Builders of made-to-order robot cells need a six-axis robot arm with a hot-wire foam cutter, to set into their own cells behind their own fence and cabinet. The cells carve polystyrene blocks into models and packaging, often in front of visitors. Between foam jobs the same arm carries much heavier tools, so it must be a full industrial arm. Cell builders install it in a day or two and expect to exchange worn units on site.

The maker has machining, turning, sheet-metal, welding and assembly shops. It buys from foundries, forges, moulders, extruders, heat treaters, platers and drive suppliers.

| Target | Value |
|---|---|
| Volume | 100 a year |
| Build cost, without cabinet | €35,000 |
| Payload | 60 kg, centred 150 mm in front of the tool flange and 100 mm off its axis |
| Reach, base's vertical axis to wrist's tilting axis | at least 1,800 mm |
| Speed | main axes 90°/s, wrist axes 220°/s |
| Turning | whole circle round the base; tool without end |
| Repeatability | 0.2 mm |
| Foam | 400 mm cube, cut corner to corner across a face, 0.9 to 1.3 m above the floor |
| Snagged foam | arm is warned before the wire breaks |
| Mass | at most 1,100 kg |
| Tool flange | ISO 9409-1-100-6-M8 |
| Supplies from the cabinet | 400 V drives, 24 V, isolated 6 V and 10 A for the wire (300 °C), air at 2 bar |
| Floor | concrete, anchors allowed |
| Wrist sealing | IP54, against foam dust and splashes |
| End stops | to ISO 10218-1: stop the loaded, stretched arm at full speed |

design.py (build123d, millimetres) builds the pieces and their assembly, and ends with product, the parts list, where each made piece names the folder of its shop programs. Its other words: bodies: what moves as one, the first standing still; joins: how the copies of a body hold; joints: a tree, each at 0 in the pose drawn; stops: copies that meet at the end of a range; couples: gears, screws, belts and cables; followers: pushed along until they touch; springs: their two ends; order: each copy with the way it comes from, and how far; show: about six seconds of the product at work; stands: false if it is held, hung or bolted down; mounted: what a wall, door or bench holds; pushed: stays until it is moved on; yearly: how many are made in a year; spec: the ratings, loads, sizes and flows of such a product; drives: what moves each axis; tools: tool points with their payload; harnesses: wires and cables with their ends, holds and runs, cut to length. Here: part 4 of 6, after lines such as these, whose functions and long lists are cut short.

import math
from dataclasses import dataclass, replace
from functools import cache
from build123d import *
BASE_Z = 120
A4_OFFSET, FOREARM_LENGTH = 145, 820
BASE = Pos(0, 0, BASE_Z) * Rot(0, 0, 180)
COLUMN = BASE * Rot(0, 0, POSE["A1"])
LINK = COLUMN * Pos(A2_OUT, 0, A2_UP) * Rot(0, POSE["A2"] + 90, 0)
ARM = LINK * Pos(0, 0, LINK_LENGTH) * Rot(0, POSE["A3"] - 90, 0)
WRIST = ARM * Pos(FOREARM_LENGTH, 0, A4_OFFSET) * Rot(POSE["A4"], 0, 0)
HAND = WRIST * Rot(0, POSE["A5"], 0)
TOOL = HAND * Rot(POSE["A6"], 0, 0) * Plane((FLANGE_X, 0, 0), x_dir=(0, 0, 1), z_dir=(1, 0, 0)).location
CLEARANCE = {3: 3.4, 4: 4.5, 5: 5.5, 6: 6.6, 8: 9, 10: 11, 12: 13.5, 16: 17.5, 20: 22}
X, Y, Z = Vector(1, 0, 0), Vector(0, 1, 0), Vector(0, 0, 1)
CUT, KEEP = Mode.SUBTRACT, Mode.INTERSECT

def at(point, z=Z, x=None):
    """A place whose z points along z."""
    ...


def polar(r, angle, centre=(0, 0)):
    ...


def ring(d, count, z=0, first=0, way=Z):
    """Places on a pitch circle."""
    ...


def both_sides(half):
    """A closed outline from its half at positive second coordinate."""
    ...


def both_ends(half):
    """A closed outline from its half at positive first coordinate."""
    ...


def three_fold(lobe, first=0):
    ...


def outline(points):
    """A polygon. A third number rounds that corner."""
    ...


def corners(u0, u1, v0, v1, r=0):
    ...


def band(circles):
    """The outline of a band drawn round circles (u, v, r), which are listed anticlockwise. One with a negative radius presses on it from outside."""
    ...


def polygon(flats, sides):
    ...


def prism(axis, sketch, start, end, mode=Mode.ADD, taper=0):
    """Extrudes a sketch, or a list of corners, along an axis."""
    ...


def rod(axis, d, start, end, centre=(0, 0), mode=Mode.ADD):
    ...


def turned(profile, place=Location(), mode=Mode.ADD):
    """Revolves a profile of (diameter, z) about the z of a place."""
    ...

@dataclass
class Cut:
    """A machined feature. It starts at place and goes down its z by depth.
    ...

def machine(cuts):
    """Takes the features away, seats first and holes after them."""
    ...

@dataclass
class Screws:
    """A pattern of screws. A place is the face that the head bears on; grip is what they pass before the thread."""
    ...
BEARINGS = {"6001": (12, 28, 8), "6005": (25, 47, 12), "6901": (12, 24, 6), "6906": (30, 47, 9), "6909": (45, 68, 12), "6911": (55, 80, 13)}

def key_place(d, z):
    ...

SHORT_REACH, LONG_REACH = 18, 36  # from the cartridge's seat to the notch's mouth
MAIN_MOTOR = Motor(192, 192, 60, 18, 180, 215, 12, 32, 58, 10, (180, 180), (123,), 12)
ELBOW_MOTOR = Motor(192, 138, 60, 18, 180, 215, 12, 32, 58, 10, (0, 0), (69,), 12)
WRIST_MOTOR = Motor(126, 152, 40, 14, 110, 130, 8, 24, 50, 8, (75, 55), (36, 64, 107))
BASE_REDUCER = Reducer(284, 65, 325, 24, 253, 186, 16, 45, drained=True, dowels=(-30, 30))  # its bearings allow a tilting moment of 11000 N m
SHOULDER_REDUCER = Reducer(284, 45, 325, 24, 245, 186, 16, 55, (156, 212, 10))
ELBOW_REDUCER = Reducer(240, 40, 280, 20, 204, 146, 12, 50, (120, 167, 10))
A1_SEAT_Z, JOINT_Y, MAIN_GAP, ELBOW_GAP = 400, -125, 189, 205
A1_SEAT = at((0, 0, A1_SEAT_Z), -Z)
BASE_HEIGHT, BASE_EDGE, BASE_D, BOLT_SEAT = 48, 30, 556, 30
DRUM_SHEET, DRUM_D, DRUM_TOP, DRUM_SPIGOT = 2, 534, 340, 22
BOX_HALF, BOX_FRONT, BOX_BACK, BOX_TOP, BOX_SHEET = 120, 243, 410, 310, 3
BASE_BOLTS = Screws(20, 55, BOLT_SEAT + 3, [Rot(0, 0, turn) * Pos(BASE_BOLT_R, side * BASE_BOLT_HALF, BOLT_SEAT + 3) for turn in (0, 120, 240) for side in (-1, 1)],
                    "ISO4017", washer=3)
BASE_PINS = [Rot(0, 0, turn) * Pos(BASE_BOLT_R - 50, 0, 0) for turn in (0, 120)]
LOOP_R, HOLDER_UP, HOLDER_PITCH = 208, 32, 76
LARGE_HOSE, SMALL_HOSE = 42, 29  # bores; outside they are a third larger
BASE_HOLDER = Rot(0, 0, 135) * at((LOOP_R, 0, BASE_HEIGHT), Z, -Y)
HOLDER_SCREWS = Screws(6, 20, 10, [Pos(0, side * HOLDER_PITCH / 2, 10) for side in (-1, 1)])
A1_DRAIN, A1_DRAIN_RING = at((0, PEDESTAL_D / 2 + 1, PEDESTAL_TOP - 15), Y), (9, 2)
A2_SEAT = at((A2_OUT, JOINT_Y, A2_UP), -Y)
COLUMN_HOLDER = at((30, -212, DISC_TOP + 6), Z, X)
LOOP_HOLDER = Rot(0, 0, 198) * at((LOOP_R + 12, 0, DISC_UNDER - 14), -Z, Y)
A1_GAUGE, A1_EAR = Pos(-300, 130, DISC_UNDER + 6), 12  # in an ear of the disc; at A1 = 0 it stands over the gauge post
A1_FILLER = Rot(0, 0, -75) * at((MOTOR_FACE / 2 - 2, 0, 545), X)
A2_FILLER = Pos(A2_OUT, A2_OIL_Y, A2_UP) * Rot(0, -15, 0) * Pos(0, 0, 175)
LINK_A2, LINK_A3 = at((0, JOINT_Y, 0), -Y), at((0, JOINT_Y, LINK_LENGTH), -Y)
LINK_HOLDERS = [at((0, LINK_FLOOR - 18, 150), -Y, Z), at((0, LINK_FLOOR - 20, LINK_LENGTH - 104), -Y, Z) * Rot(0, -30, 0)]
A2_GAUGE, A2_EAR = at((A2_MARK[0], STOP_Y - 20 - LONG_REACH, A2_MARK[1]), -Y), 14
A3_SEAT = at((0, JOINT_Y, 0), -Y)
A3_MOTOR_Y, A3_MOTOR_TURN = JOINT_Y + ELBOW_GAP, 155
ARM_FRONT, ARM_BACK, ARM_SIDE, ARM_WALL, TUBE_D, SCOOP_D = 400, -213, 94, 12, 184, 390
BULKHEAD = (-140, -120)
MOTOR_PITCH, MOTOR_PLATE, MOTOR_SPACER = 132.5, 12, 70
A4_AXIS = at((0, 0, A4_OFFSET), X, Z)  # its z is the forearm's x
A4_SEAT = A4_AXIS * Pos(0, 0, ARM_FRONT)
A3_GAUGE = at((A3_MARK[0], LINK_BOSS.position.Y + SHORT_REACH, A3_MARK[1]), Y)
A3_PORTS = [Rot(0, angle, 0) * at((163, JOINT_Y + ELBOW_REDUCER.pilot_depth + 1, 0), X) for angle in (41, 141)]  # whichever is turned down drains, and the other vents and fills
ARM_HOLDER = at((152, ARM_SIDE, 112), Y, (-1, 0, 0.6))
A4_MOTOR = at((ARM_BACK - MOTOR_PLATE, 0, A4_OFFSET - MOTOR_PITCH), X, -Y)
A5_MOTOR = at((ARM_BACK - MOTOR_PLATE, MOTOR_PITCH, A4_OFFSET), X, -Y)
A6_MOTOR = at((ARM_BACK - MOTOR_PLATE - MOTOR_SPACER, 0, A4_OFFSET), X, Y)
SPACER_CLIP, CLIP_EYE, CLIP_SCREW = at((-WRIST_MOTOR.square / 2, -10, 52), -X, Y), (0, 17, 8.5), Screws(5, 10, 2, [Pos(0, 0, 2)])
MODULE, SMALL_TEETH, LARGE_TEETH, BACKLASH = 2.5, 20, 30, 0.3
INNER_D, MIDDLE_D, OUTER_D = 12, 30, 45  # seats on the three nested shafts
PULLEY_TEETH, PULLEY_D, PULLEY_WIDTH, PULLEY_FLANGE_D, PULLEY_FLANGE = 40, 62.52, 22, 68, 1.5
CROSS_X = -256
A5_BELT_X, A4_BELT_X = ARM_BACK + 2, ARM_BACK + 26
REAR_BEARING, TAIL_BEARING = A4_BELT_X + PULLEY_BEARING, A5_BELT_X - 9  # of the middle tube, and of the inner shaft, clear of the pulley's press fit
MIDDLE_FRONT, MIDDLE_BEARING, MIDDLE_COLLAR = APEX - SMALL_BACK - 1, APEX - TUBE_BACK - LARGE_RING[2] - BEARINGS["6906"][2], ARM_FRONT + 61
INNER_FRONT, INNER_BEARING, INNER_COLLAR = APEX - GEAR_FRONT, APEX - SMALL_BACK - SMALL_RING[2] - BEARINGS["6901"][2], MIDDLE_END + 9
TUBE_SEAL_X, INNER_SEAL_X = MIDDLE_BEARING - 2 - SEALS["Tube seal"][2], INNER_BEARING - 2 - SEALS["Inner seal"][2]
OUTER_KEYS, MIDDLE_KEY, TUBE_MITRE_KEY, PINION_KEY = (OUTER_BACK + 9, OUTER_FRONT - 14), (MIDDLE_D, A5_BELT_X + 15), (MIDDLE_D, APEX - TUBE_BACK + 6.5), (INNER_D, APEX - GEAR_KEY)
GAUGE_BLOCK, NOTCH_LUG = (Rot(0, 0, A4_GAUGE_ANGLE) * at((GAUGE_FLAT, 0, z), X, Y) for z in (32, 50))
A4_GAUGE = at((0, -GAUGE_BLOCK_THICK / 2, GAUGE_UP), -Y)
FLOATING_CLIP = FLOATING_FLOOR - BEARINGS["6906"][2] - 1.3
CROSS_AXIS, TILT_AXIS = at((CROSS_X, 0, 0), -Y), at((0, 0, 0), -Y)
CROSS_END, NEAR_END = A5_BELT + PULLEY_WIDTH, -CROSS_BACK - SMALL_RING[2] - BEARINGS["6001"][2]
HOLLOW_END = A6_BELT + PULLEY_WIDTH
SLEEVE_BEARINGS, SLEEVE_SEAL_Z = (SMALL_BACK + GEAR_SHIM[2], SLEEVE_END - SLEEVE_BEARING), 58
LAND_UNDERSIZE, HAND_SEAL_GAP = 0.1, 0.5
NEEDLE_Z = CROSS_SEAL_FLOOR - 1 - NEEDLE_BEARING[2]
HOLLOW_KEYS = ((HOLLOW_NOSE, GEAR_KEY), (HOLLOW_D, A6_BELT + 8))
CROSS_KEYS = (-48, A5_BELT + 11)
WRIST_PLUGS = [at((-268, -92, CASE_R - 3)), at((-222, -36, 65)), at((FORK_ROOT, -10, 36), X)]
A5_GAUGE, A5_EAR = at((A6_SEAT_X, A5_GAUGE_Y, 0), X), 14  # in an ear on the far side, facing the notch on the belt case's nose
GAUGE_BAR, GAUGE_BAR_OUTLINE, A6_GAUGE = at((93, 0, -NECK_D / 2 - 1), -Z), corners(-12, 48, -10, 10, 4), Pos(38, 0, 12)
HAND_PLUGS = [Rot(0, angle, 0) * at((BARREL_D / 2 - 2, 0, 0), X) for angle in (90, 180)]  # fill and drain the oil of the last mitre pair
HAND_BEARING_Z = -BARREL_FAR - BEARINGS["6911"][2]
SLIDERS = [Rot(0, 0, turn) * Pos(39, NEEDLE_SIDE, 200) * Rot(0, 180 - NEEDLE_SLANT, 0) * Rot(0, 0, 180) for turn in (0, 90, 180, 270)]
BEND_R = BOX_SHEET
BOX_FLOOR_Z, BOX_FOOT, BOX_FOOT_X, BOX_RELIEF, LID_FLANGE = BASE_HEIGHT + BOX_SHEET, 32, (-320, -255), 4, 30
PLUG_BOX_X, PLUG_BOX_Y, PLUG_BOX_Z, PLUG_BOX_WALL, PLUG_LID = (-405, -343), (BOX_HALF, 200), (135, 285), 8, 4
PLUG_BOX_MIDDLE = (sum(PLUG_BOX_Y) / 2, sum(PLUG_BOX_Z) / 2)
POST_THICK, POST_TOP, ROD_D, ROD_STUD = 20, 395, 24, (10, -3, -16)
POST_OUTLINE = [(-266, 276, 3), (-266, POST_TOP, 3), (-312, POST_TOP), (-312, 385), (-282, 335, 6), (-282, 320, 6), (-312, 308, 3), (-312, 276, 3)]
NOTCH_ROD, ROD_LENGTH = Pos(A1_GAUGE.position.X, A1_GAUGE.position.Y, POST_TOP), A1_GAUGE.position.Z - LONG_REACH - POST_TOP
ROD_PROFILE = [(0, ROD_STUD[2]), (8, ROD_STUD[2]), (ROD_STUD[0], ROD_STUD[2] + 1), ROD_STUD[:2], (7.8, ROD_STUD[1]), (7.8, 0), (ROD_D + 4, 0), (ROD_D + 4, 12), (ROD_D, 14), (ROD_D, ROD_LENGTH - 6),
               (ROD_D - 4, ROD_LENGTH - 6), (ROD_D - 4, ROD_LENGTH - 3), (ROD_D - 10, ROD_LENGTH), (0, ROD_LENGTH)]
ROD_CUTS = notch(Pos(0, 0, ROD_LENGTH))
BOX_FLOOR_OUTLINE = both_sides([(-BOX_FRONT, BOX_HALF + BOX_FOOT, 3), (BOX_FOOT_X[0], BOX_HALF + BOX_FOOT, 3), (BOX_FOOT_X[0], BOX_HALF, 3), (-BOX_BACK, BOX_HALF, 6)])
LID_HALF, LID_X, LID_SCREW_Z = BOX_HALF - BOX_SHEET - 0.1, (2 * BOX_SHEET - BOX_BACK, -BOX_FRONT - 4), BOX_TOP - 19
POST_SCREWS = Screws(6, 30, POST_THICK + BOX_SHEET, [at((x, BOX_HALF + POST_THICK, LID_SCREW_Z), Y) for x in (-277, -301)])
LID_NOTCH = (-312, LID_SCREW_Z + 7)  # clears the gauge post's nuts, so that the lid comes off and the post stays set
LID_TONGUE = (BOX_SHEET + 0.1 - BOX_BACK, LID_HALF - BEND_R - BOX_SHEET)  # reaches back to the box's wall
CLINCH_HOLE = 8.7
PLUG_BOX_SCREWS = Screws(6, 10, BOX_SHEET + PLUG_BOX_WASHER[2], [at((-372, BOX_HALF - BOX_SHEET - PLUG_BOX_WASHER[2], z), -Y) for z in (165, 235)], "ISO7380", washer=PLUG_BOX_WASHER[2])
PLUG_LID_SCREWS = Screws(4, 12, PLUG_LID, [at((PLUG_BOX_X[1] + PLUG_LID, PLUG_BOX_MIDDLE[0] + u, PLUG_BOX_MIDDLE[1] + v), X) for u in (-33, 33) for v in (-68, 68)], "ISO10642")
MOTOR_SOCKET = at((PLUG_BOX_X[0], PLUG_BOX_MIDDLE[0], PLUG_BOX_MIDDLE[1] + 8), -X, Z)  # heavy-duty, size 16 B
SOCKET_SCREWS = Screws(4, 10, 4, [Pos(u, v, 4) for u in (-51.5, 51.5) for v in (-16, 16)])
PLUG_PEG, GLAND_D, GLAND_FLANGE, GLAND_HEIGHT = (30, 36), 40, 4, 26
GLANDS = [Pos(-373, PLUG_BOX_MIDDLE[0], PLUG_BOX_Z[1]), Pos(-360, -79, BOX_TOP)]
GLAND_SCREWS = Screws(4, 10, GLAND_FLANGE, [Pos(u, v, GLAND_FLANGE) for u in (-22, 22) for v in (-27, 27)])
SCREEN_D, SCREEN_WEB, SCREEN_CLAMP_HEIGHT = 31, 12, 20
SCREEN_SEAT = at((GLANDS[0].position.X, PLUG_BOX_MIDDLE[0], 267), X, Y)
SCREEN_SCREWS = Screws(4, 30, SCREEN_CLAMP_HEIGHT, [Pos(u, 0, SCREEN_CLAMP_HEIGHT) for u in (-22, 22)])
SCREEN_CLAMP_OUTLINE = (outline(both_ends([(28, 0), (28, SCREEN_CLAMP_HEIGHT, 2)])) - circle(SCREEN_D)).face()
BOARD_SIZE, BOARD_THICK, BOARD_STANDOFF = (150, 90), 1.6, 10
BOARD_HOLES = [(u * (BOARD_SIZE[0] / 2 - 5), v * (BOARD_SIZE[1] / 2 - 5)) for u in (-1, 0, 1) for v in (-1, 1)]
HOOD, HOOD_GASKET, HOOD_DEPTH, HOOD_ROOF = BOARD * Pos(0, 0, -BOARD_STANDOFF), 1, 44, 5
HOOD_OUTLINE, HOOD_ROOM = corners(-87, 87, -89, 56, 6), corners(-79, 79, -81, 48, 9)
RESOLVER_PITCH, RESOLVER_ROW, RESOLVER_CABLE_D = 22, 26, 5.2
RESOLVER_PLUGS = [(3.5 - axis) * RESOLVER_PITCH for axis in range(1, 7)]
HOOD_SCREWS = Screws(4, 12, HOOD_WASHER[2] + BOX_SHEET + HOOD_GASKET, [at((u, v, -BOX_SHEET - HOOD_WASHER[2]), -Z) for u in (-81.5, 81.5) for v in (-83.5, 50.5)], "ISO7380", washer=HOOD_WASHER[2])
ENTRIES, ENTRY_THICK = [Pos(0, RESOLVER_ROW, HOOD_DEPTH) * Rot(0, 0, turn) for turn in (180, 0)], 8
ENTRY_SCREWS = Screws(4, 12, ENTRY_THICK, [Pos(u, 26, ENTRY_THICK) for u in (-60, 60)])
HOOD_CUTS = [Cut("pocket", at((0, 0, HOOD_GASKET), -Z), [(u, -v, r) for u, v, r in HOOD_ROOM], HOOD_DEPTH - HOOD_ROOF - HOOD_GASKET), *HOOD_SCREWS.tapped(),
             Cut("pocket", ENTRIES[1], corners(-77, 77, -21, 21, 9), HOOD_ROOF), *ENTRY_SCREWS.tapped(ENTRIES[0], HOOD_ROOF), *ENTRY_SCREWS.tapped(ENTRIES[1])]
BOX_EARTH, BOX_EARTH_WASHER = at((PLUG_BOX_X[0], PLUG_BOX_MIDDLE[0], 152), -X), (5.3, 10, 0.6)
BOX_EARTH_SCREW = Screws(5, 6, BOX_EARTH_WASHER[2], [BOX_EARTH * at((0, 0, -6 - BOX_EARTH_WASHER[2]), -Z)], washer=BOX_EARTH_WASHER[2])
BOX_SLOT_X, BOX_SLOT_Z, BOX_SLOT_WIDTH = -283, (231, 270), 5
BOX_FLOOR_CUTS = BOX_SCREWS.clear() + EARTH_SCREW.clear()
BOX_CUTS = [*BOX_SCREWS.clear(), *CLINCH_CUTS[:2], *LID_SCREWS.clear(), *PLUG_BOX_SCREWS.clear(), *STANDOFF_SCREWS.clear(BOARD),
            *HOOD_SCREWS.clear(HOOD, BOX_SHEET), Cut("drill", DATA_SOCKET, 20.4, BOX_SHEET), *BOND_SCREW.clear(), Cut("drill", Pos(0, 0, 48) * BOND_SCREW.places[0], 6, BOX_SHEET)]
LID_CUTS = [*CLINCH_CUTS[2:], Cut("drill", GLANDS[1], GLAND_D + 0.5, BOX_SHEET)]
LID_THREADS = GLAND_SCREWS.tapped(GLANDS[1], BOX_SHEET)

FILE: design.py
def make_connection_box():
    t, outside = BOX_SHEET, BEND_R + BOX_SHEET
    with BuildPart() as box:
        prism("z", both_sides([(-BOX_FRONT, BOX_HALF), (-BOX_BACK, BOX_HALF, outside)]) + both_sides([(-BOX_FRONT, BOX_HALF - t), (t - BOX_BACK, BOX_HALF - t, BEND_R)])[::-1], BOX_FLOOR_Z, BOX_TOP)
        prism("y", corners(BOX_FOOT_X[0] - BOX_RELIEF, BOX_FOOT_X[1] + BOX_RELIEF, BOX_FLOOR_Z, BOX_FLOOR_Z + outside + t), -200, 200, CUT)
        foot = [(BOX_HALF - t, outside + t, 0), (BOX_HALF - t, 0, outside), (BOX_HALF + BOX_FOOT, 0, 0), (BOX_HALF + BOX_FOOT, t, 0), (BOX_HALF, t, BEND_R), (BOX_HALF, outside + t, 0)]
        for side in (-1, 1):
            prism("x", [(side * y, BOX_FLOOR_Z + z, r) for y, z, r in foot], *BOX_FOOT_X)
        prism("y", band([(BOX_SLOT_X, z, BOX_SLOT_WIDTH / 2) for z in BOX_SLOT_Z]), BOX_HALF - t, BOX_HALF, CUT)
        machine(BOX_CUTS)
    return box.part


def make_box_lid():
    t, half, low = BOX_SHEET, LID_HALF, BOX_TOP - LID_FLANGE
    with BuildPart() as lid:
        prism("x", both_ends([(half, low), (half, BOX_TOP, BEND_R + t)]) + both_ends([(half - t, low), (half - t, BOX_TOP - t, BEND_R)])[::-1], *LID_X)
        prism("z", corners(LID_TONGUE[0], LID_X[0], -LID_TONGUE[1], LID_TONGUE[1]), BOX_TOP - t, BOX_TOP)
        rod("z", DRUM_D + 2, low, BOX_TOP, mode=CUT)
        prism("y", corners(LID_NOTCH[0], 0, low, LID_NOTCH[1]), 0, half, CUT)
        machine(LID_CUTS + LID_THREADS)
    return lid.part


@cache
def make_clinch_nut():
    with BuildPart() as nut:
        turned([(6, -0.9), (CLINCH_HOLE, -0.9), (CLINCH_HOLE, 0), (11, 0), (11, 4), (6, 4)])
    return nut.part


def make_box_floor():
    with BuildPart() as floor:
        prism("z", BOX_FLOOR_OUTLINE, BASE_HEIGHT, BOX_FLOOR_Z)
        rod("z", DRUM_D + 2, BASE_HEIGHT, BOX_FLOOR_Z, mode=CUT)
        machine(BOX_FLOOR_CUTS)
    return floor.part


PLUG_BOX_OUTLINE = corners(*PLUG_BOX_Y, *PLUG_BOX_Z, 4)
PLUG_BOX_CUTS = [Cut("pocket", at((PLUG_BOX_X[1], *PLUG_BOX_MIDDLE), X, Y), corners(-32, 32, -67, 67, 9), PLUG_BOX_X[1] - SCREEN_SEAT.position.X), *PLUG_LID_SCREWS.tapped(),
                 Cut("pocket", SCREEN_SEAT, corners(-32, 32, PLUG_BOX_Z[0] + PLUG_BOX_WALL - SCREEN_SEAT.position.Z, -SCREEN_WEB / 2, 9), SCREEN_SEAT.position.X - PLUG_BOX_X[0] - 6),
                 *SCREEN_SCREWS.tapped(SCREEN_SEAT), *GLAND_SCREWS.tapped(GLANDS[0]),
                 Cut("pocket", MOTOR_SOCKET, corners(-41, 41, -18, 18, 4), 6), *SOCKET_SCREWS.tapped(MOTOR_SOCKET), *PLUG_BOX_SCREWS.tapped(through=PLUG_BOX_WALL),
                 Cut("seat", GLANDS[0], GLAND_D + 0.5, PLUG_BOX_WALL + 4), Cut("seat", Pos(SCREEN_SEAT.position + Z * SCREEN_WEB / 2), SCREEN_D, SCREEN_WEB + 1),
                 Cut("tap", BOX_EARTH, BOX_EARTH_SCREW.d, 6)]


def make_plug_box():
    with BuildPart() as box:
        prism("x", PLUG_BOX_OUTLINE, *PLUG_BOX_X)
        machine(PLUG_BOX_CUTS)
    return box.part


def make_screen_clamp():
    with BuildPart() as clamp:
        prism("y", SCREEN_CLAMP_OUTLINE, -SCREEN_WEB / 2, SCREEN_WEB / 2)
        machine(SCREEN_SCREWS.clear())
    return clamp.part


def make_plug_box_lid():
    with BuildPart() as lid:
        prism("x", PLUG_BOX_OUTLINE, PLUG_BOX_X[1], PLUG_BOX_X[1] + PLUG_LID)
        machine(PLUG_LID_SCREWS.clear())
    return lid.part


POST_CUTS = [*POST_SCREWS.clear(depth=POST_THICK), Cut("tap", NOTCH_ROD, ROD_STUD[0], 3 - ROD_STUD[2], blind=True)]


def make_gauge_post():
    with BuildPart() as post:
        prism("y", POST_OUTLINE, BOX_HALF, BOX_HALF + POST_THICK)
        machine(POST_CUTS)
    return post.part


def make_notch_rod():
    with BuildPart() as notch_rod:
        turned(ROD_PROFILE)
        machine(ROD_CUTS)
    return notch_rod.part


def make_converter_board():
    with BuildPart() as board:
        with BuildSketch():
            Rectangle(*BOARD_SIZE)
            with Locations(*BOARD_HOLES):
                Circle(1.6, mode=CUT)
        extrude(amount=BOARD_THICK)
    return board.part


def make_converter_hood():
    with BuildPart() as hood:
        prism("z", HOOD_OUTLINE, HOOD_GASKET, HOOD_DEPTH)
        machine(HOOD_CUTS)
    return hood.part


def make_hood_gasket():
    with BuildPart() as gasket:
        prism("z", outline(HOOD_OUTLINE) - outline(HOOD_ROOM), 0, HOOD_GASKET)
        machine(HOOD_SCREWS.clear())
    return gasket.part


@cache
def make_cable_entry():
    """One half. Its soft lips are"""
    with BuildPart() as half:
        prism("z", [(-83, 0), (83, 0), (83, 30, 5), (-83, 30, 5)], 0, ENTRY_THICK)
        for u in RESOLVER_PLUGS:
            rod("z", RESOLVER_CABLE_D, 0, ENTRY_THICK, (u, 0), CUT)
        machine(ENTRY_SCREWS.clear())
    return half.part


def make_motor_socket():
    with BuildPart() as socket:
        prism("z", corners(-57, 57, -22, 22, 4), 0, 4)
        prism("z", corners(-47, 47, -21.5, 21.5, 5), 4, 27)
        prism("z", corners(-39, 39, -17, 17, 4), -8, 0)
        prism("z", corners(-39, 0, -17, 17, 4), -54, -8)
        # Locking lever
        prism("y", corners(20, 78, 12, 44, 3), -25, 25)
        prism("y", [(47.5, 11), (72, 11), (72, 45), (19, 45), (19, 27), (47.5, 27)], -21.5, 21.5, CUT)
        rod("y", 6, -25, 25, PLUG_PEG, CUT)
        machine(SOCKET_SCREWS.clear())
    return socket.part


def make_motor_plug():
    """The hood of the cabinet's cable, which is left out with the cabinet"""
    with BuildPart() as hood:
        prism("z", corners(-46.5, 46.5, -21.5, 21.5, 5), 27, 84)
        fillet(hood.faces().sort_by(Axis.Z)[-1].edges(), 4)
        rod("y", 6, -22.2, 22.2, PLUG_PEG)
        turned([(0, 0), (40, 0), (40, 8), (34, 8), (34, 11), (42, 11), (42, 22, 4), (0, 22)], at((-46.5, 0, 58), -X))
    return hood.part


@cache
def make_hose_gland():
    """The hose is pushed into its socket."""
    socket = 2 * holder_radii(LARGE_HOSE)[0]
    with BuildPart() as gland:
        prism("z", corners(-31.5, 31.5, -31.5, 31.5, 4), 0, GLAND_FLANGE)
        turned([(0, -10), (GLAND_D, -10), (GLAND_D, 0), (socket + 6, 0), (socket + 6, GLAND_HEIGHT, 2), (socket, GLAND_HEIGHT), (socket, GLAND_FLANGE + 1), (0, GLAND_FLANGE + 1)])
        rod("z", GLAND_D - 4, -10, GLAND_HEIGHT, mode=CUT)
        machine(GLAND_SCREWS.clear())
    return gland.part


def make_data_socket():
    with BuildPart() as socket:
        turned([(0, -12), (20, -12), (20, 0), (28, 0), (28, 4), (23, 4), (23, 20), (0, 20)])
    return socket.part


def holder_radii(bore):
    """Of the hose, and of the saddle round it."""
    return bore * 2 / 3, bore / 3 + 16.5


@cache
def make_hose_holder(bore):
    """The saddle, into which the hose is laid."""
    hose, r = holder_radii(bore)
    with BuildPart() as holder:
        prism("z", corners(-12, 12, -46, 46, 8), 0, 10)
        prism("x", both_ends([(r, 10), (r, HOLDER_UP - 10), (r - 0.6, HOLDER_UP - 10), (r - 0.6, HOLDER_UP - 6), (r, HOLDER_UP - 6), (r, HOLDER_UP)]), -9, 9)
        rod("x", 2 * hose, -12, 12, (0, HOLDER_UP), CUT)
        machine(HOLDER_SCREWS.clear())
    return holder.part


@cache
def make_hose_cap(bore):
    """Snaps on to the saddle, over the hose."""
    hose, r = holder_radii(bore)
    with BuildPart() as cap:
        prism("x", both_ends([(r + 2, HOLDER_UP - 9), (r + 2, HOLDER_UP + hose + 3, r)]), -9, 9)
        prism("x", both_ends([(r, HOLDER_UP - 9), (r - 0.6, HOLDER_UP - 6), (r, HOLDER_UP - 6), (r, HOLDER_UP)]), -9, 9, CUT)
        rod("x", 2 * hose, -9, 9, (0, HOLDER_UP), CUT)
    return cap.part


def make_cable_clip():
    with BuildPart() as clip:
        prism("z", corners(-7, 7, -7, CLIP_EYE[1]), 0, CLIP_SCREW.grip)
        rod("x", 2 * CLIP_EYE[2] - 0.2, -7, 7, CLIP_EYE[1:])
        rod("x", 2 * CLIP_EYE[2] - 5, -7, 7, CLIP_EYE[1:], CUT)
        machine(CLIP_SCREW.clear())
    return clip.part


# ---------------------------------------------------------------- Stand
PLATE_TOP, PLATE_THICK, FOOT_THICK, PAD_THICK, SPACER_D = BASE_Z + 4, 30, 20, 8, 140
PLATE_UNDER = PLATE_TOP - PLATE_THICK
# The far rear lobe and its foot mirror the near ones
PLATE_OUTLINE = both_sides([(285, 0, 20), (329, 171, 20), (397, 349, 4), (336, 482, 4), (260, 526, 4), (145, 495, 4), (-43, 306, 20), (-148, 242, 20), (-243, 213, 20), (-1027, 104, 4), (-1090, 42, 4)])
FOOT_R, FRONT_FOOT_X, SUPPORT_X, POCKET_FLOOR = 465, -935, -402, PLATE_TOP - 10
FEET = [Pos(FRONT_FOOT_X, 0, 0) * Rot(0, 0, 169), Pos(*polar(FOOT_R, -58), 0) * Rot(0, 0, -53), Pos(*polar(FOOT_R, 58), 0) * Rot(0, 0, 53)]
SUPPORT, SUPPORT_PAD = Pos(SUPPORT_X, 0, 0), Rot(0, 0, -80)
PADS = [*FEET, SUPPORT * SUPPORT_PAD]
FOOT_LOBE = [(184, -82, 3), (246, -16, 3), (246, 16, 3), (184, 82, 3)]
ANCHORS = ring(424, 3, FOOT_THICK)
SUPPORT_OUTLINE = [(-85, 95, 3), (-108, 15, 3), (-45, -80, 3), (-22, -170, 3), (86, -275, 3), (114, -276, 3), (182, -230, 3), (198, -30, 3), (110, 110, 3)]
PAD_OUTLINE = three_fold([(108, -20, 6), (108, 20, 6)])
PAD_SCREWS = Screws(10, 20, PAD_THICK, ring(176, 3, FOOT_THICK + PAD_THICK), "ISO4017")
FOOT_SCREWS = Screws(16, 110, POCKET_FLOOR - FOOT_THICK, [Pos(0, 0, POCKET_FLOOR)])
FRONT_FOOT_SCREW = Screws(16, 100, BASE_Z - 17 - FOOT_THICK, [Pos(0, 0, BASE_Z - 17)], sunk=17)
FOOT_CUTS = [*PAD_SCREWS.tapped(through=FOOT_THICK), *FOOT_SCREWS.tapped(through=FOOT_THICK), *[Cut("drill", p, 18, FOOT_THICK) for p in ANCHORS]]
SUPPORT_CUTS = [*PAD_SCREWS.tapped(SUPPORT_PAD, FOOT_THICK), *FOOT_SCREWS.tapped(through=FOOT_THICK), Cut("drill", Pos(100, -242, FOOT_THICK), 22, FOOT_THICK)]
# The stand is levelled by facing each spacer to suit the floor
LEVELLING_PROFILE = [(22, FOOT_THICK + PAD_THICK), (SPACER_D - 12, FOOT_THICK + PAD_THICK), (SPACER_D, FOOT_THICK + PAD_THICK + 8), (SPACER_D, 66), (SPACER_D - 8, 70), (100, 70), (100, PLATE_UNDER), (22, PLATE_UNDER)]

BOOM_FLATS, BOOM_WALL, BOOM_X, BOOM_PITCH, BOOM_HOLE = 80, 6, (-1885, -715), 30, 9
BOOM_Z = BASE_Z + BOOM_FLATS / 2
BOOM = Pos(0, 0, BOOM_Z)
BRACKET_WALL, BRACKET_HEIGHT, BRACKET_FOOT, BRACKET_REACH, GUSSET = 6, 56, 14, 56, 6
# Middle, half length of the upright, half length of the foot, places of the through bolts
WIDE_BRACKET, NARROW_BRACKET, BOOM_CHEEK = (-915, 50, 50, (-15, 15)), (-780, 65, 22, (-30, 30)), (-1005, 35, 0, (-15, 15))
BOOM_BOLTS = Screws(8, 100, BOOM_FLATS + 2 * BRACKET_WALL, [at((x + u, -BOOM_FLATS / 2 - BRACKET_WALL, BOOM_Z), -Y) for x, _, _, us in (WIDE_BRACKET, NARROW_BRACKET, BOOM_CHEEK) for u in us])


def bracket_places(bracket):
    return [Pos(bracket[0], 0, BASE_Z) * Rot(0, 0, turn) * Pos(0, BOOM_FLATS / 2, 0) for turn in (180, 0)]


def bracket_screws(bracket):
    return Screws(8, 20, BRACKET_FOOT - 8, [Pos(u, 34, BRACKET_FOOT - 8) for u in ((-25, 25) if bracket is WIDE_BRACKET else (0,))], sunk=8)


PLATE_CUTS = [Cut("pocket", BASE * Pos(0, 0, 4), three_fold([(170, -236, 30), (322, -104, 12), (345, -62, 12), (345, 62, 12), (322, 104, 12), (170, 236, 30)]), 4),
              Cut("pocket", BASE * Pos(0, 0, 4), corners(-345, -180, -162, 162, 12), 4),
              Cut("pocket", Pos(0, 0, PLATE_TOP), both_sides([(-688, 40, 12), (-790, 165, 12), (-1110, 125, 12)]), 4),
              *[c for p in (SUPPORT * Rot(0, 0, 180), *FEET[1:]) for c in (Cut("pocket", p * Pos(0, 0, PLATE_TOP), three_fold([(82, 0, 11)]), 10), *FOOT_SCREWS.clear(p, PLATE_THICK - 10))],
              *FRONT_FOOT_SCREW.clear(FEET[0], 9), *BASE_BOLTS.tapped(BASE, PLATE_THICK - 4), *[Cut("ream", BASE * p, 12, 17, blind=True) for p in BASE_PINS],
              *[c for b in (WIDE_BRACKET, NARROW_BRACKET) for p in bracket_places(b) for c in bracket_screws(b).tapped(p)]]


def make_stand_plate():
    with BuildPart() as plate:
        prism("z", PLATE_OUTLINE, PLATE_UNDER, PLATE_TOP)
        machine(PLATE_CUTS)
    return plate.part


@cache
def make_foot_plate():
    with BuildPart() as foot:
        prism("z", three_fold(FOOT_LOBE), 0, FOOT_THICK)
        machine(FOOT_CUTS)
    return foot.part


def make_support_plate():
    with BuildPart() as support:
        prism("z", SUPPORT_OUTLINE, 0, FOOT_THICK)
        machine(SUPPORT_CUTS)
    return support.part


@cache
def make_levelling_pad():
    with BuildPart() as pad:
        prism("z", PAD_OUTLINE, FOOT_THICK, FOOT_THICK + PAD_THICK)
        machine([*PAD_SCREWS.clear(), *FOOT_SCREWS.clear()])
    return pad.part


@cache
def make_levelling_spacer():
    with BuildPart() as spacer:
        turned(LEVELLING_PROFILE)
    return spacer.part


BOW_X, CLAMP_BOLTS = -1730, (10, -20)
# A sleeve round each through bolt keeps it from crushing the tube. It is pushed in from outside, and faced to 0.2 under the boom's width
BOOM_SLEEVE = (9, 12, BOOM_FLATS - 0.2)
BOOM_SLEEVE_X = sorted([BOW_X - u for u in CLAMP_BOLTS] + [round(p.position.X) for p in BOOM_BOLTS.places])
# Rows of holes on all eight faces; those on the slanted faces lie half a pitch on
BOOM_CUTS = [Cut("drill", Rot(45 * face, 0, 0) * Pos(x, 0, BOOM_FLATS / 2), BOOM_SLEEVE[1] + 0.2 if face % 4 == 2 and x in BOOM_SLEEVE_X else BOOM_HOLE, BOOM_WALL)
             for face in range(8) for x in range(BOOM_X[1] - 35 + face % 2 * BOOM_PITCH // 2, BOOM_X[0] + 12, -BOOM_PITCH)]


def make_boom():
    with BuildPart() as boom:
        prism("x", outline(polygon(BOOM_FLATS, 8)) - outline(polygon(BOOM_FLATS - 2 * BOOM_WALL, 8)), *BOOM_X)
        machine(BOOM_CUTS)
    return boom.part


BOOM_CAP_PLAY = 0.3
BOOM_CAP = at((BOOM_X[0], 0, BOOM_Z), X)
BOOM_CAP_STEPS = [(polygon(BOOM_FLATS, 8), -5, 0), ([(*p, 2) for p in polygon(BOOM_FLATS - 2 * (BOOM_WALL + BOOM_CAP_PLAY), 8)], 0, 37)]
BOOM_CAP_SCREW = Screws(8, 25, BOOM_WALL + BOOM_CAP_PLAY, [at((-BOOM_FLATS / 2, 0, 25), -X)], "ISO7380")  # from below


def make_boom_cap():
    with BuildPart() as cap:
        for step in BOOM_CAP_STEPS:
            prism("z", *step)
        machine(BOOM_CAP_SCREW.tapped())
    return cap.part


def bracket_section():
    return [(0, 0), (BRACKET_REACH, 0), (BRACKET_REACH, BRACKET_FOOT + 2), (BRACKET_WALL, BRACKET_HEIGHT), (0, BRACKET_HEIGHT)]


def bracket_cuts(bracket):
    _, half, foot, bolts = bracket
    top, far = Pos(0, 0, BRACKET_HEIGHT), BRACKET_REACH + 12
    cuts = [Cut("drill", at((u, 0, BOOM_FLATS / 2), -Y), CLEARANCE[8], BRACKET_WALL) for u in bolts]
    if foot:
        cuts += [Cut("pocket", top, corners(GUSSET - foot, foot - GUSSET, BRACKET_WALL, far, 7), BRACKET_HEIGHT - BRACKET_FOOT), *bracket_screws(bracket).clear()]
    if half > foot > 0:
        cuts += [Cut("pocket", at((0, BRACKET_REACH, 0), Y), corners(*sorted((side * foot, side * (half + 12))), -BRACKET_HEIGHT - 12, 12, 11), BRACKET_REACH - BRACKET_WALL) for side in (-1, 1)]
    return cuts


def boom_bracket(bracket):
    with BuildPart() as angle:
        prism("x", bracket_section() if bracket[2] else corners(0, BRACKET_WALL, 0, BRACKET_HEIGHT), -bracket[1], bracket[1])
        machine(bracket_cuts(bracket))
    return angle.part


@cache
def make_wide_bracket():
    return boom_bracket(WIDE_BRACKET)


@cache
def make_narrow_bracket():
    return boom_bracket(NARROW_BRACKET)


@cache
def make_boom_cheek():
    return boom_bracket(BOOM_CHEEK)


# ---------------------------------------------------------------- Bow. Each half has its prong at +y
BOW_HALF, CROSS_PLATE, BOOM_PLAY = 60, 10, 1.6
BOW_SIDES = [Pos(BOW_X, 0, 0) * Rot(0, 0, turn) for turn in (180, 0)]
BOW_INSIDE = BOW_HALF - CROSS_PLATE
BOW_BOTTOM, BOW_SHOULDER, BOW_END = 93, 212, 425
PRONG_Y, PRONG_THICK, PRONG_FOOT, PRONG_TOP, TIP_HALF, WIRE_Z, WIRE_D = 400, 10, 222, 1113, 19, 1100, 0.5
PRONG_OUT = PRONG_Y + PRONG_THICK
ARM_SHEET, ARM_CRANK, ARM_CRANK_Z, SENSOR_Z, POST_Z, PORT_Y, PORT_Z = 5, 26, 454, 794, 903, 386, 1038
CROSS_OUTLINE = both_ends([(362, BOW_BOTTOM, 3), (BOW_END, BOW_SHOULDER), (312, BOW_SHOULDER), (230, 237, 3)])
BOOM_WINDOW = [(u, BOOM_Z + v) for u, v in polygon(BOOM_FLATS + BOOM_PLAY, 8)]
CORNER_INNER, CORNER_TOP = 285, 390
CORNER_OUTLINE = [(CORNER_INNER, BOW_SHOULDER), (CORNER_INNER, BOW_BOTTOM), (362, BOW_BOTTOM), (BOW_END, BOW_SHOULDER), (BOW_END, CORNER_TOP), (PRONG_Y - 3, CORNER_TOP), (319, BOW_SHOULDER, 11)]
PRONG_OUTLINE = both_ends([(58, PRONG_FOOT, 2), (58, 395), (63, 500), (TIP_HALF, 975), (TIP_HALF, PRONG_TOP, 2)])
SENSOR_ARM_OUTLINE = both_ends([(58, PRONG_FOOT, 2), (52, ARM_CRANK_Z - 8), (52, ARM_CRANK_Z + ARM_CRANK + 8), (25, 738), (25, SENSOR_Z + 26, 3)])
SENSOR_ARM_SLOT, UPPER_SLOT, LOWER_SLOT, SLOT_IN_CRANK = 18, (698, 734), 400, 17
TIP_OUTLINE = [(PRONG_Y, PRONG_TOP), (357, PRONG_TOP), (356, 1083), (394, 950), (PRONG_Y, 950)]
CLAMP_Y, CLAMP_HALF = 72, 62
CROSS_SCREWS = Screws(8, 30, CROSS_PLATE, [at((BOW_HALF, side * y, z), X) for side in (1, -1) for y, z in ((306, 180), (356, 180), (308, 130), (56, BOOM_Z + 46), (56, BOOM_Z - 46))], "ISO10642")
ROOT_HOLES = [at((x, PRONG_OUT, z), Y) for z in (256, 335) for x in (30, -30)]
TERMINAL_SCREW = Screws(10, 25, PRONG_THICK, ROOT_HOLES[:1], "ISO7380")  # holds the heating lead's ring on a bare spot of the prong
PRONG_SCREWS = Screws(10, 30, PRONG_THICK + ARM_SHEET + 2, [p * Pos(0, 0, ARM_SHEET + 2) for p in ROOT_HOLES[1:]], "ISO7380", washer=2)
TERMINAL_X, _, TERMINAL_Z = ROOT_HOLES[0].position
TERMINAL_SLOT = 26
# The prong bears on brass inserts, so that its screws clamp metal only
ROOT_INSERT, ROOT_INSERTS = (10, 16, 14), [p * Pos(0, 0, -PRONG_THICK) for p in ROOT_HOLES]
TIP_SCREWS = Screws(5, 20, PRONG_THICK, [at((x, PRONG_OUT, z), Y) for z in (1005, 1088) for x in (-11, 11)], "ISO10642")
# The screws draw the boom against the far block, and their heads pass through the near one, which stands clear of it
CLAMP_WASHER = (8.4, 24, 2)
CLAMP_SCREWS = Screws(8, 100, BOOM_FLATS + CLAMP_WASHER[2], [at((u, BOOM_FLATS / 2 + CLAMP_WASHER[2], BOOM_Z), Y) for u in CLAMP_BOLTS], washer=CLAMP_WASHER[2])
AIR_PORTS = [at((side * TIP_HALF, PORT_Y, PORT_Z), X * side) for side in (1, -1)]
ORIFICE = 1  # passes 21 standard litres a minute at 2 bar
WIRE_POST = at((0, PRONG_OUT, POST_Z), Y, Z)
SENSOR = at((0, PRONG_OUT + ARM_CRANK + ARM_SHEET, SENSOR_Z), Y)
SENSOR_ARM_CUTS = [*PRONG_SCREWS.clear(), Cut("drill", SENSOR, 30.5, ARM_SHEET)]
TARGET_OUTLINE, TARGET_THICK = corners(-22, 22, SENSOR_Z - 22, SENSOR_Z + 22, 3), 1.5  # steel for the sensor to see, 3.5 off at rest and 7.7 with the wire taut
WIRE_OUT = 6
POST_PROFILE = [(0, -22), (10, -22), (12, -21), (12, -4), (9.4, -4), (9.4, 0), (18, 0), (18, 17), (16, 18), (0, 18)]
# The wire turns over a grooved ceramic roller, on a pin that is screwed in by its ring
WIRE_BEND, WIRE_ROLLER_D, WIRE_ROLLER_HALF, ROLLER_PIN_D, ROLLER_PIN_THREAD, ROLLER_ROOM = 22, 48, 3, 6, 10, 4.5
WIRE_ROLLER = at((0, PRONG_OUT + WIRE_OUT - WIRE_BEND, WIRE_Z - WIRE_BEND), -X, -Z)
ROLLER_SLOT = corners(-WIRE_ROLLER_HALF - 1, WIRE_ROLLER_HALF + 1, 1051, 1106, 3.9)
WIRE_ANVIL = (4, 6)  # a pin on the hole's floor, against which the set screw squeezes the wire
WIRE_POST_CUTS = [Cut("drill", at((9, 0, WIRE_OUT), X), 1.5, 18), Cut("tap", Pos(0, 0, 18), 5, 16.5, blind=True)]


def both_faces(screws, keep):
    return [c for turn in (0, 180) for c in screws.tapped(Rot(0, 0, turn)) if keep(c.place.position.Y)]


CORNER_CUTS = [*[Cut("pocket", at((side * BOW_HALF, 0, 0), X * side, Y), corners(CORNER_INNER - 12, BOW_END + 12, *sorted(side * z for z in (BOW_BOTTOM - 12, BOW_SHOULDER)), 11), CROSS_PLATE)
                 for side in (1, -1)],
               Cut("pocket", at((0, BOW_END, 0), Y, Z), corners(PRONG_FOOT, CORNER_TOP + 12, -BOW_HALF - 12, BOW_HALF + 12, 11), BOW_END - PRONG_Y),
               *both_faces(CROSS_SCREWS, lambda y: y > 200), *[Cut("tap", p, ROOT_INSERT[1], ROOT_INSERT[2] + 3, blind=True) for p in ROOT_INSERTS]]
CLAMP_SIDE = BOOM_FLATS / 2 * math.tan(math.pi / 8)
NEAR_CLAMP_OUTLINE, FAR_CLAMP_OUTLINE = ([(y, BOOM_Z + z, *r) for y, z, *r in
                                          both_sides([(CLAMP_Y, CLAMP_HALF), (22, CLAMP_HALF), (22, CLAMP_SIDE + 23), (BOOM_FLATS / 2 + gap, CLAMP_SIDE + 5, 11)])] for gap in (BOOM_PLAY, 0))
CLAMP_HOLES = both_faces(CROSS_SCREWS, lambda y: 0 < y < 200)
NEAR_CLAMP_CUTS = [*CLAMP_HOLES, *[Cut("seat", at((u, CLAMP_Y, BOOM_Z), Y), CLAMP_WASHER[1] + 2, CLAMP_Y - BOOM_FLATS / 2) for u in CLAMP_BOLTS]]
FAR_CLAMP_CUTS = [*CLAMP_HOLES, *CLAMP_SCREWS.tapped(Rot(0, 0, 180))]
PRONG_CUTS = [*[Cut("drill", p, CLEARANCE[10], PRONG_THICK) for p in ROOT_HOLES], *TIP_SCREWS.clear(),
              Cut("drill", WIRE_POST, 12.5, PRONG_THICK)]
# Air comes through the fitting's orifice, rises in a channel under the prong, cools the roller and leaves outward by the prong's slot, away from the cut
TIP_FACE = at((0, PRONG_Y, 0), Y, Z)
# The wire leaves through a ceramic eye
EYE_D, EYE_BORE, EYE_LENGTH, EYE_FLANGE = 6, 2.5, 9, (10, 4)
WIRE_EYE = at((0, PRONG_Y - 31.5 - EYE_LENGTH, WIRE_Z), -Y)
TIP_CUTS = [Cut("pocket", TIP_FACE, corners(1051, 1106, -ROLLER_ROOM, ROLLER_ROOM, 4.4), 31.5), Cut("pocket", TIP_FACE, corners(PORT_Z - 5, 1062, -ROLLER_ROOM, ROLLER_ROOM, 4.4), PRONG_Y - PORT_Y),
            Cut("pocket", WIRE_EYE * Pos(0, 0, EYE_FLANGE[1]), corners(-7, 7, -9, 9, 2.5), EYE_FLANGE[1]), Cut("drill", WIRE_EYE, EYE_D, EYE_LENGTH),
            *TIP_SCREWS.tapped(), Cut("drill", WIRE_ROLLER * Pos(0, 0, TIP_HALF), ROLLER_PIN_D + 0.1, TIP_HALF + ROLLER_ROOM - 1),
            Cut("tap", WIRE_ROLLER * Pos(0, 0, -ROLLER_ROOM), 5, TIP_HALF - ROLLER_ROOM),
            Cut("drill", at((-TIP_HALF, 391, 995), -X), 4, 2 * TIP_HALF), Cut("drill", AIR_PORTS[0], 8.5, 2 * TIP_HALF), *[Cut("tap", p, 10, TIP_HALF) for p in AIR_PORTS]]


@cache
def make_cross_plate():
    with BuildPart() as plate:
        prism("x", CROSS_OUTLINE, BOW_INSIDE, BOW_HALF)
        prism("x", BOOM_WINDOW, BOW_INSIDE, BOW_HALF, CUT)
        machine(CROSS_SCREWS.clear())
    return plate.part


def clamp_block(corner_points, cuts):
    with BuildPart() as block:
        prism("x", corner_points, -BOW_INSIDE, BOW_INSIDE)
        machine(cuts)
    return block.part


def make_near_clamp_block():
    return clamp_block(NEAR_CLAMP_OUTLINE, NEAR_CLAMP_CUTS)


def make_far_clamp_block():
    return clamp_block(FAR_CLAMP_OUTLINE, FAR_CLAMP_CUTS)


@cache
def make_corner_block():
    """Insulates its prong, which carries the heating current."""
    with BuildPart() as block:
        prism("x", CORNER_OUTLINE, -BOW_HALF, BOW_HALF)
        machine(CORNER_CUTS)
    return block.part


@cache
def make_prong():
    with BuildPart() as prong:
        prism("y", PRONG_OUTLINE, PRONG_Y, PRONG_OUT)
        prism("y", ROLLER_SLOT, PRONG_Y, PRONG_OUT, CUT)
        machine(PRONG_CUTS)
    return prong.part


@cache
def make_sensor_target():
    with BuildPart() as target:
        prism("y", TARGET_OUTLINE, PRONG_OUT, PRONG_OUT + TARGET_THICK)
    return target.part


@cache
def make_sensor_arm():
    """Carries no load, so its sensor reads how far the prong bends."""
    t, lap, top, r = ARM_SHEET, ARM_SHEET * math.tan(math.pi / 8), SENSOR_Z + 30, SENSOR_ARM_SLOT / 2
    y0, y1, z0, z1 = PRONG_OUT, PRONG_OUT + ARM_CRANK, ARM_CRANK_Z, ARM_CRANK_Z + ARM_CRANK
    with BuildPart() as arm:
        prism("x", [(y0, PRONG_FOOT), (y0 + t, PRONG_FOOT), (y0 + t, z0 - lap, 2 * t), (y1 + t, z1 - lap, 3 * t), (y1 + t, top), (y1, top), (y1, z1, 2 * t), (y0, z0, 3 * t)], -BOW_HALF, BOW_HALF)
        prism("y", SENSOR_ARM_OUTLINE, y0, y1 + t, KEEP)
        for low, high in (UPPER_SLOT, (LOWER_SLOT, z0 + 2)):
            prism("y", band([(0, low, r), (0, high, r)]), y0, y1 + t, CUT)
        prism("y", band([(TERMINAL_X, z, TERMINAL_SLOT / 2) for z in (PRONG_FOOT - 1, TERMINAL_Z)]), y0, y0 + t, CUT)
        extrude(at((0, y0, z0), (0, -1, 1)) * band([(0, 0, r), (0, SLOT_IN_CRANK, r)]), t, dir=(0, 1, -1), mode=CUT)
        machine(SENSOR_ARM_CUTS)
    return arm.part

@cache
def make_tip_block():
    with BuildPart() as tip:
        prism("x", TIP_OUTLINE, -TIP_HALF, TIP_HALF)
        machine(TIP_CUTS)
    return tip.part


@cache
def make_wire_eye():
    (flange, height), shank = EYE_FLANGE, EYE_D - 0.1
    with BuildPart() as eye:
        turned([(EYE_BORE, -EYE_LENGTH, 1), (shank, -EYE_LENGTH), (shank, 0), (flange, 0), (flange, height, 1), (EYE_BORE, height, 2.5)])
    return eye.part


@cache
def make_wire_post():
    with BuildPart() as post:
        turned(POST_PROFILE, Rot(0, 0, 90))
        machine(WIRE_POST_CUTS)
    return post.part


@cache
def make_wire_roller():
    root = 2 * WIRE_BEND - WIRE_D
    with BuildPart() as roller:
        turned(both_sides([(root, 0.4), (WIRE_ROLLER_D, WIRE_ROLLER_HALF - 0.8), (WIRE_ROLLER_D, WIRE_ROLLER_HALF), (10, WIRE_ROLLER_HALF), (10, ROLLER_ROOM - 0.1),
                           (ROLLER_PIN_D + 0.05, ROLLER_ROOM - 0.1)]))
    return roller.part


@cache
def make_roller_pin():
    with BuildPart() as pin:
        turned([(0, -ROLLER_ROOM - ROLLER_PIN_THREAD), (5, -ROLLER_ROOM - ROLLER_PIN_THREAD), (5, -ROLLER_ROOM), (ROLLER_PIN_D, -ROLLER_ROOM), (ROLLER_PIN_D, TIP_HALF + 0.5), (9, TIP_HALF + 0.5),
                (9, TIP_HALF + 5, 1), (0, TIP_HALF + 5)])
        with Locations((15, 0, TIP_HALF + 2.5)):
            Torus(15, 0.9)
    return pin.part


def make_cutting_wire():
    """The prongs are its spring: each is drawn 12 mm inward before the wire is clamped, which gives some 50 N."""
    y = PRONG_OUT + WIRE_OUT
    with BuildPart() as wire:
        with BuildLine():
            FilletPolyline((0, -y, POST_Z - 10), (0, -y, WIRE_Z), (0, y, WIRE_Z), (0, y, POST_Z - 10), radius=WIRE_BEND)
        with BuildSketch(Plane((0, -y, POST_Z - 10))):
            Circle(WIRE_D / 2)
        sweep()
    return wire.part


@cache
def make_distance_sensor():
    with BuildPart() as sensor:
        turned([(0, -26), (30, -26), (30, 16, 1), (20, 18), (20, 24), (12, 24), (12, 34), (0, 34)])
    return sensor.part


@cache
def make_hose_fitting():
    with BuildPart() as fitting:
        turned([(0, -8), (10, -8), (10, 0), (13, 0), (13, 14), (15, 14), (15, 26, 1), (0, 26)])
        prism("z", polygon(14, 6), 0, 8)
        turned([(0, -8), (5, -8), (5, 10), (ORIFICE, 10), (ORIFICE, 12), (5, 12), (5, 26), (0, 26)], mode=CUT)
    return fitting.part


# ---------------------------------------------------------------- Where the drives stand
FLIP = Rot(180, 0, 0)
SEATS = {"A1": COLUMN * A1_SEAT, "A2": COLUMN * A2_SEAT, "A3": ARM * A3_SEAT * Rot(0, 0, A3_MOTOR_TURN)}
OUTPUTS = {"A1": BASE * A1_SEAT, "A2": LINK * LINK_A2, "A3": LINK * LINK_A3}
MOTORS = {"A1": SEATS["A1"] * Pos(0, 0, -MAIN_GAP), "A2": SEATS["A2"] * Pos(0, 0, -MAIN_GAP), "A3": SEATS["A3"] * Pos(0, 0, -ELBOW_GAP),
          "A4": ARM * A4_MOTOR, "A5": ARM * A5_MOTOR, "A6": ARM * A6_MOTOR}
MOTOR_KINDS = {"A1": MAIN_MOTOR, "A2": MAIN_MOTOR, "A3": ELBOW_MOTOR, "A4": WRIST_MOTOR, "A5": WRIST_MOTOR, "A6": WRIST_MOTOR}
# The shafts are turned so that each mitre pair meshes tooth in gap
OUTER = ARM * A4_AXIS
MIDDLE, INNER = (WRIST * at((-FOREARM_LENGTH, 0, 0), X, side) for side in (Y, -Y))
CROSS_SHAFTS = [WRIST * at((CROSS_X, 0, 0), -Y, -X) * Rot(0, 0, 180 / LARGE_TEETH), WRIST * TILT_AXIS]
HOLLOW_SHAFTS = [WRIST * at((CROSS_X, 0, 0), -Y, -X) * Rot(0, 0, 180 / SMALL_TEETH), HAND * TILT_AXIS * Rot(0, 0, 180 / SMALL_TEETH)]
CARTRIDGES = [WRIST * CROSS_AXIS, WRIST * TILT_AXIS]
A6_INPUT = HAND * at((0, 0, 0), X, -Y)


def up(place, z):
    return place * Pos(0, 0, z)


PULLEYS = {"Outer pulley-1": up(OUTER, A4_BELT_X), "Middle pulley-1": up(MIDDLE, A5_BELT_X),
           "Motor pulley-1": up(MOTORS["A4"], A4_BELT_X + PULLEY_WIDTH - ARM_BACK + MOTOR_PLATE) * FLIP, "Motor pulley-2": up(MOTORS["A5"], A5_BELT_X - ARM_BACK + MOTOR_PLATE),
           **{f"Tube pulley-{k}": up(p, HOLLOW_END) * FLIP for k, p in enumerate(HOLLOW_SHAFTS, 1)}, **{f"Cross pulley-{k}": up(p, CROSS_END) * FLIP for k, p in enumerate(CROSS_SHAFTS, 1)}}
KEYS = [*[(OUTER * key_place(OUTER_D, z), "Outer tube-1") for z in OUTER_KEYS], (MIDDLE * key_place(*MIDDLE_KEY), "Middle tube-1"),
        (MIDDLE * key_place(*TUBE_MITRE_KEY), "Tube mitre shaft-1"), (INNER * key_place(*PINION_KEY), "Pinion shaft-1"),
        *[(p * key_place(INNER_D, z), f"Cross shaft-{k}") for k, p in enumerate(CROSS_SHAFTS, 1) for z in CROSS_KEYS],
        *[(p * key_place(*seat), f"Hollow mitre shaft-{k}") for k, p in enumerate(HOLLOW_SHAFTS, 1) for seat in HOLLOW_KEYS]]
# Place, what the inner ring sits on, what the outer ring sits in
BEARING_SEATS = {"6001": [(up(CARTRIDGES[0], NEAR_END), "Cross shaft-1", "Bearing cap-1")],
                 "6005": [(up(p, z), f"Hollow mitre shaft-{k}", f"Bearing sleeve-{k}") for k, p in enumerate(CARTRIDGES, 1) for z in SLEEVE_BEARINGS],
                 "6901": [(up(INNER, INNER_BEARING), "Pinion shaft-1", "Tube mitre shaft-1"), (up(INNER, TAIL_BEARING), "Inner shaft-1", "Middle tube-1"),
                          (up(INNER, INNER_COLLAR) * FLIP, "Pinion shaft-1", "Tube mitre shaft-1")],
                 "6906": [(up(MIDDLE, MIDDLE_BEARING), "Tube mitre shaft-1", "Input housing-1"), (up(MIDDLE, REAR_BEARING), "Middle tube-1", "Outer pulley-1"),
                          (up(MIDDLE, MIDDLE_COLLAR) * FLIP, "Tube mitre shaft-1", "Input housing-1")],
                 "6909": [(up(OUTER, BULKHEAD[0]), "Outer tube-1", "Forearm-1")],
                 "6911": [(up(CARTRIDGES[1], HAND_BEARING_Z), "Bearing sleeve-2", "Tilting housing-1")]}
# Place, and what it sits in
NEEDLE_SEATS = [(up(p, NEEDLE_Z), f"Hollow mitre shaft-{k}") for k, p in enumerate(CARTRIDGES, 1)]
SEAL_SEATS = {"Shaft seal": [(up(MOTORS[a], 10), host) for a, host in zip(SEATS, ("Column-1", "Column-1", "Forearm-1"))],
              "Tube seal": [(up(MIDDLE, TUBE_SEAL_X), "Input housing-1")], "Inner seal": [(up(MIDDLE, INNER_SEAL_X), "Tube mitre shaft-1")],
              "Sleeve seal": [(up(p, SLEEVE_SEAL_Z) * FLIP, f"Bearing sleeve-{k}") for k, p in enumerate(CARTRIDGES, 1)],
              "Cross seal": [(up(p, HOLLOW_END) * FLIP, f"Hollow mitre shaft-{k}") for k, p in enumerate(CARTRIDGES, 1)],
              "Hand seal": [(up(CARTRIDGES[1], HAND_BEARING_Z - HAND_SEAL_GAP) * FLIP, "Tilting housing-1")]}
CIRCLIP_SEATS = {24: [(p, host) for z, host in ((INNER_BEARING, "Tube mitre shaft-1"), (TAIL_BEARING, "Middle tube-1")) for p in (up(MIDDLE, z) * FLIP, up(MIDDLE, z + BEARINGS["6901"][2]))],
                 28: [(up(CARTRIDGES[0], NEAR_END + BEARINGS["6001"][2]), "Bearing cap-1")],
                 47: [(up(MIDDLE, MIDDLE_BEARING + BEARINGS["6906"][2]), "Input housing-1"), (up(OUTER, REAR_BEARING) * FLIP, "Outer pulley-1"),
                      (up(MIDDLE, ARM_FRONT + FLOATING_CLIP) * FLIP, "Input housing-1")]}
GAUGES = [COLUMN * A1_GAUGE, LINK * A2_GAUGE, ARM * A3_GAUGE, ARM * A4_SEAT * GAUGE_BLOCK * A4_GAUGE, HAND * A5_GAUGE, HAND * GAUGE_BAR * A6_GAUGE]
GAUGE_REACHES = [LONG_REACH, LONG_REACH, SHORT_REACH, SHORT_REACH, LONG_REACH, SHORT_REACH]
SHORT_GAUGES, LONG_GAUGES = ([p for p, r in zip(GAUGES, GAUGE_REACHES) if r == reach] for reach in (SHORT_REACH, LONG_REACH))
FILLERS = [COLUMN * A1_FILLER, COLUMN * A2_FILLER, *[ARM * p for p in A3_PORTS], BASE * A1_DRAIN]
OIL_PLUGS = [WRIST * p for p in WRIST_PLUGS] + [HAND * p for p in HAND_PLUGS]
REDUCERS = {"A1": BASE_REDUCER, "A2": SHOULDER_REDUCER, "A3": ELBOW_REDUCER}
HOLDERS = [BASE * BASE_HOLDER, COLUMN * LOOP_HOLDER, COLUMN * COLUMN_HOLDER, *[LINK * p for p in LINK_HOLDERS], ARM * ARM_HOLDER]
HANDLES = [TOOL * s for s in SLIDERS]
WORLD = Location()
SCREWS = {"Pad screw": (PAD_SCREWS, PADS), "Foot screw": (FOOT_SCREWS, PADS[1:]), "Front foot screw": (FRONT_FOOT_SCREW, PADS[:1]),
          "Boom bolt": (BOOM_BOLTS, [WORLD]), "Wide bracket screw": (bracket_screws(WIDE_BRACKET), bracket_places(WIDE_BRACKET)),
          "Narrow bracket screw": (bracket_screws(NARROW_BRACKET), bracket_places(NARROW_BRACKET)), "Cross plate screw": (CROSS_SCREWS, BOW_SIDES),
          "Clamp block screw": (CLAMP_SCREWS, BOW_SIDES[:1]), "Prong screw": (PRONG_SCREWS, BOW_SIDES), "Tip screw": (TIP_SCREWS, BOW_SIDES),
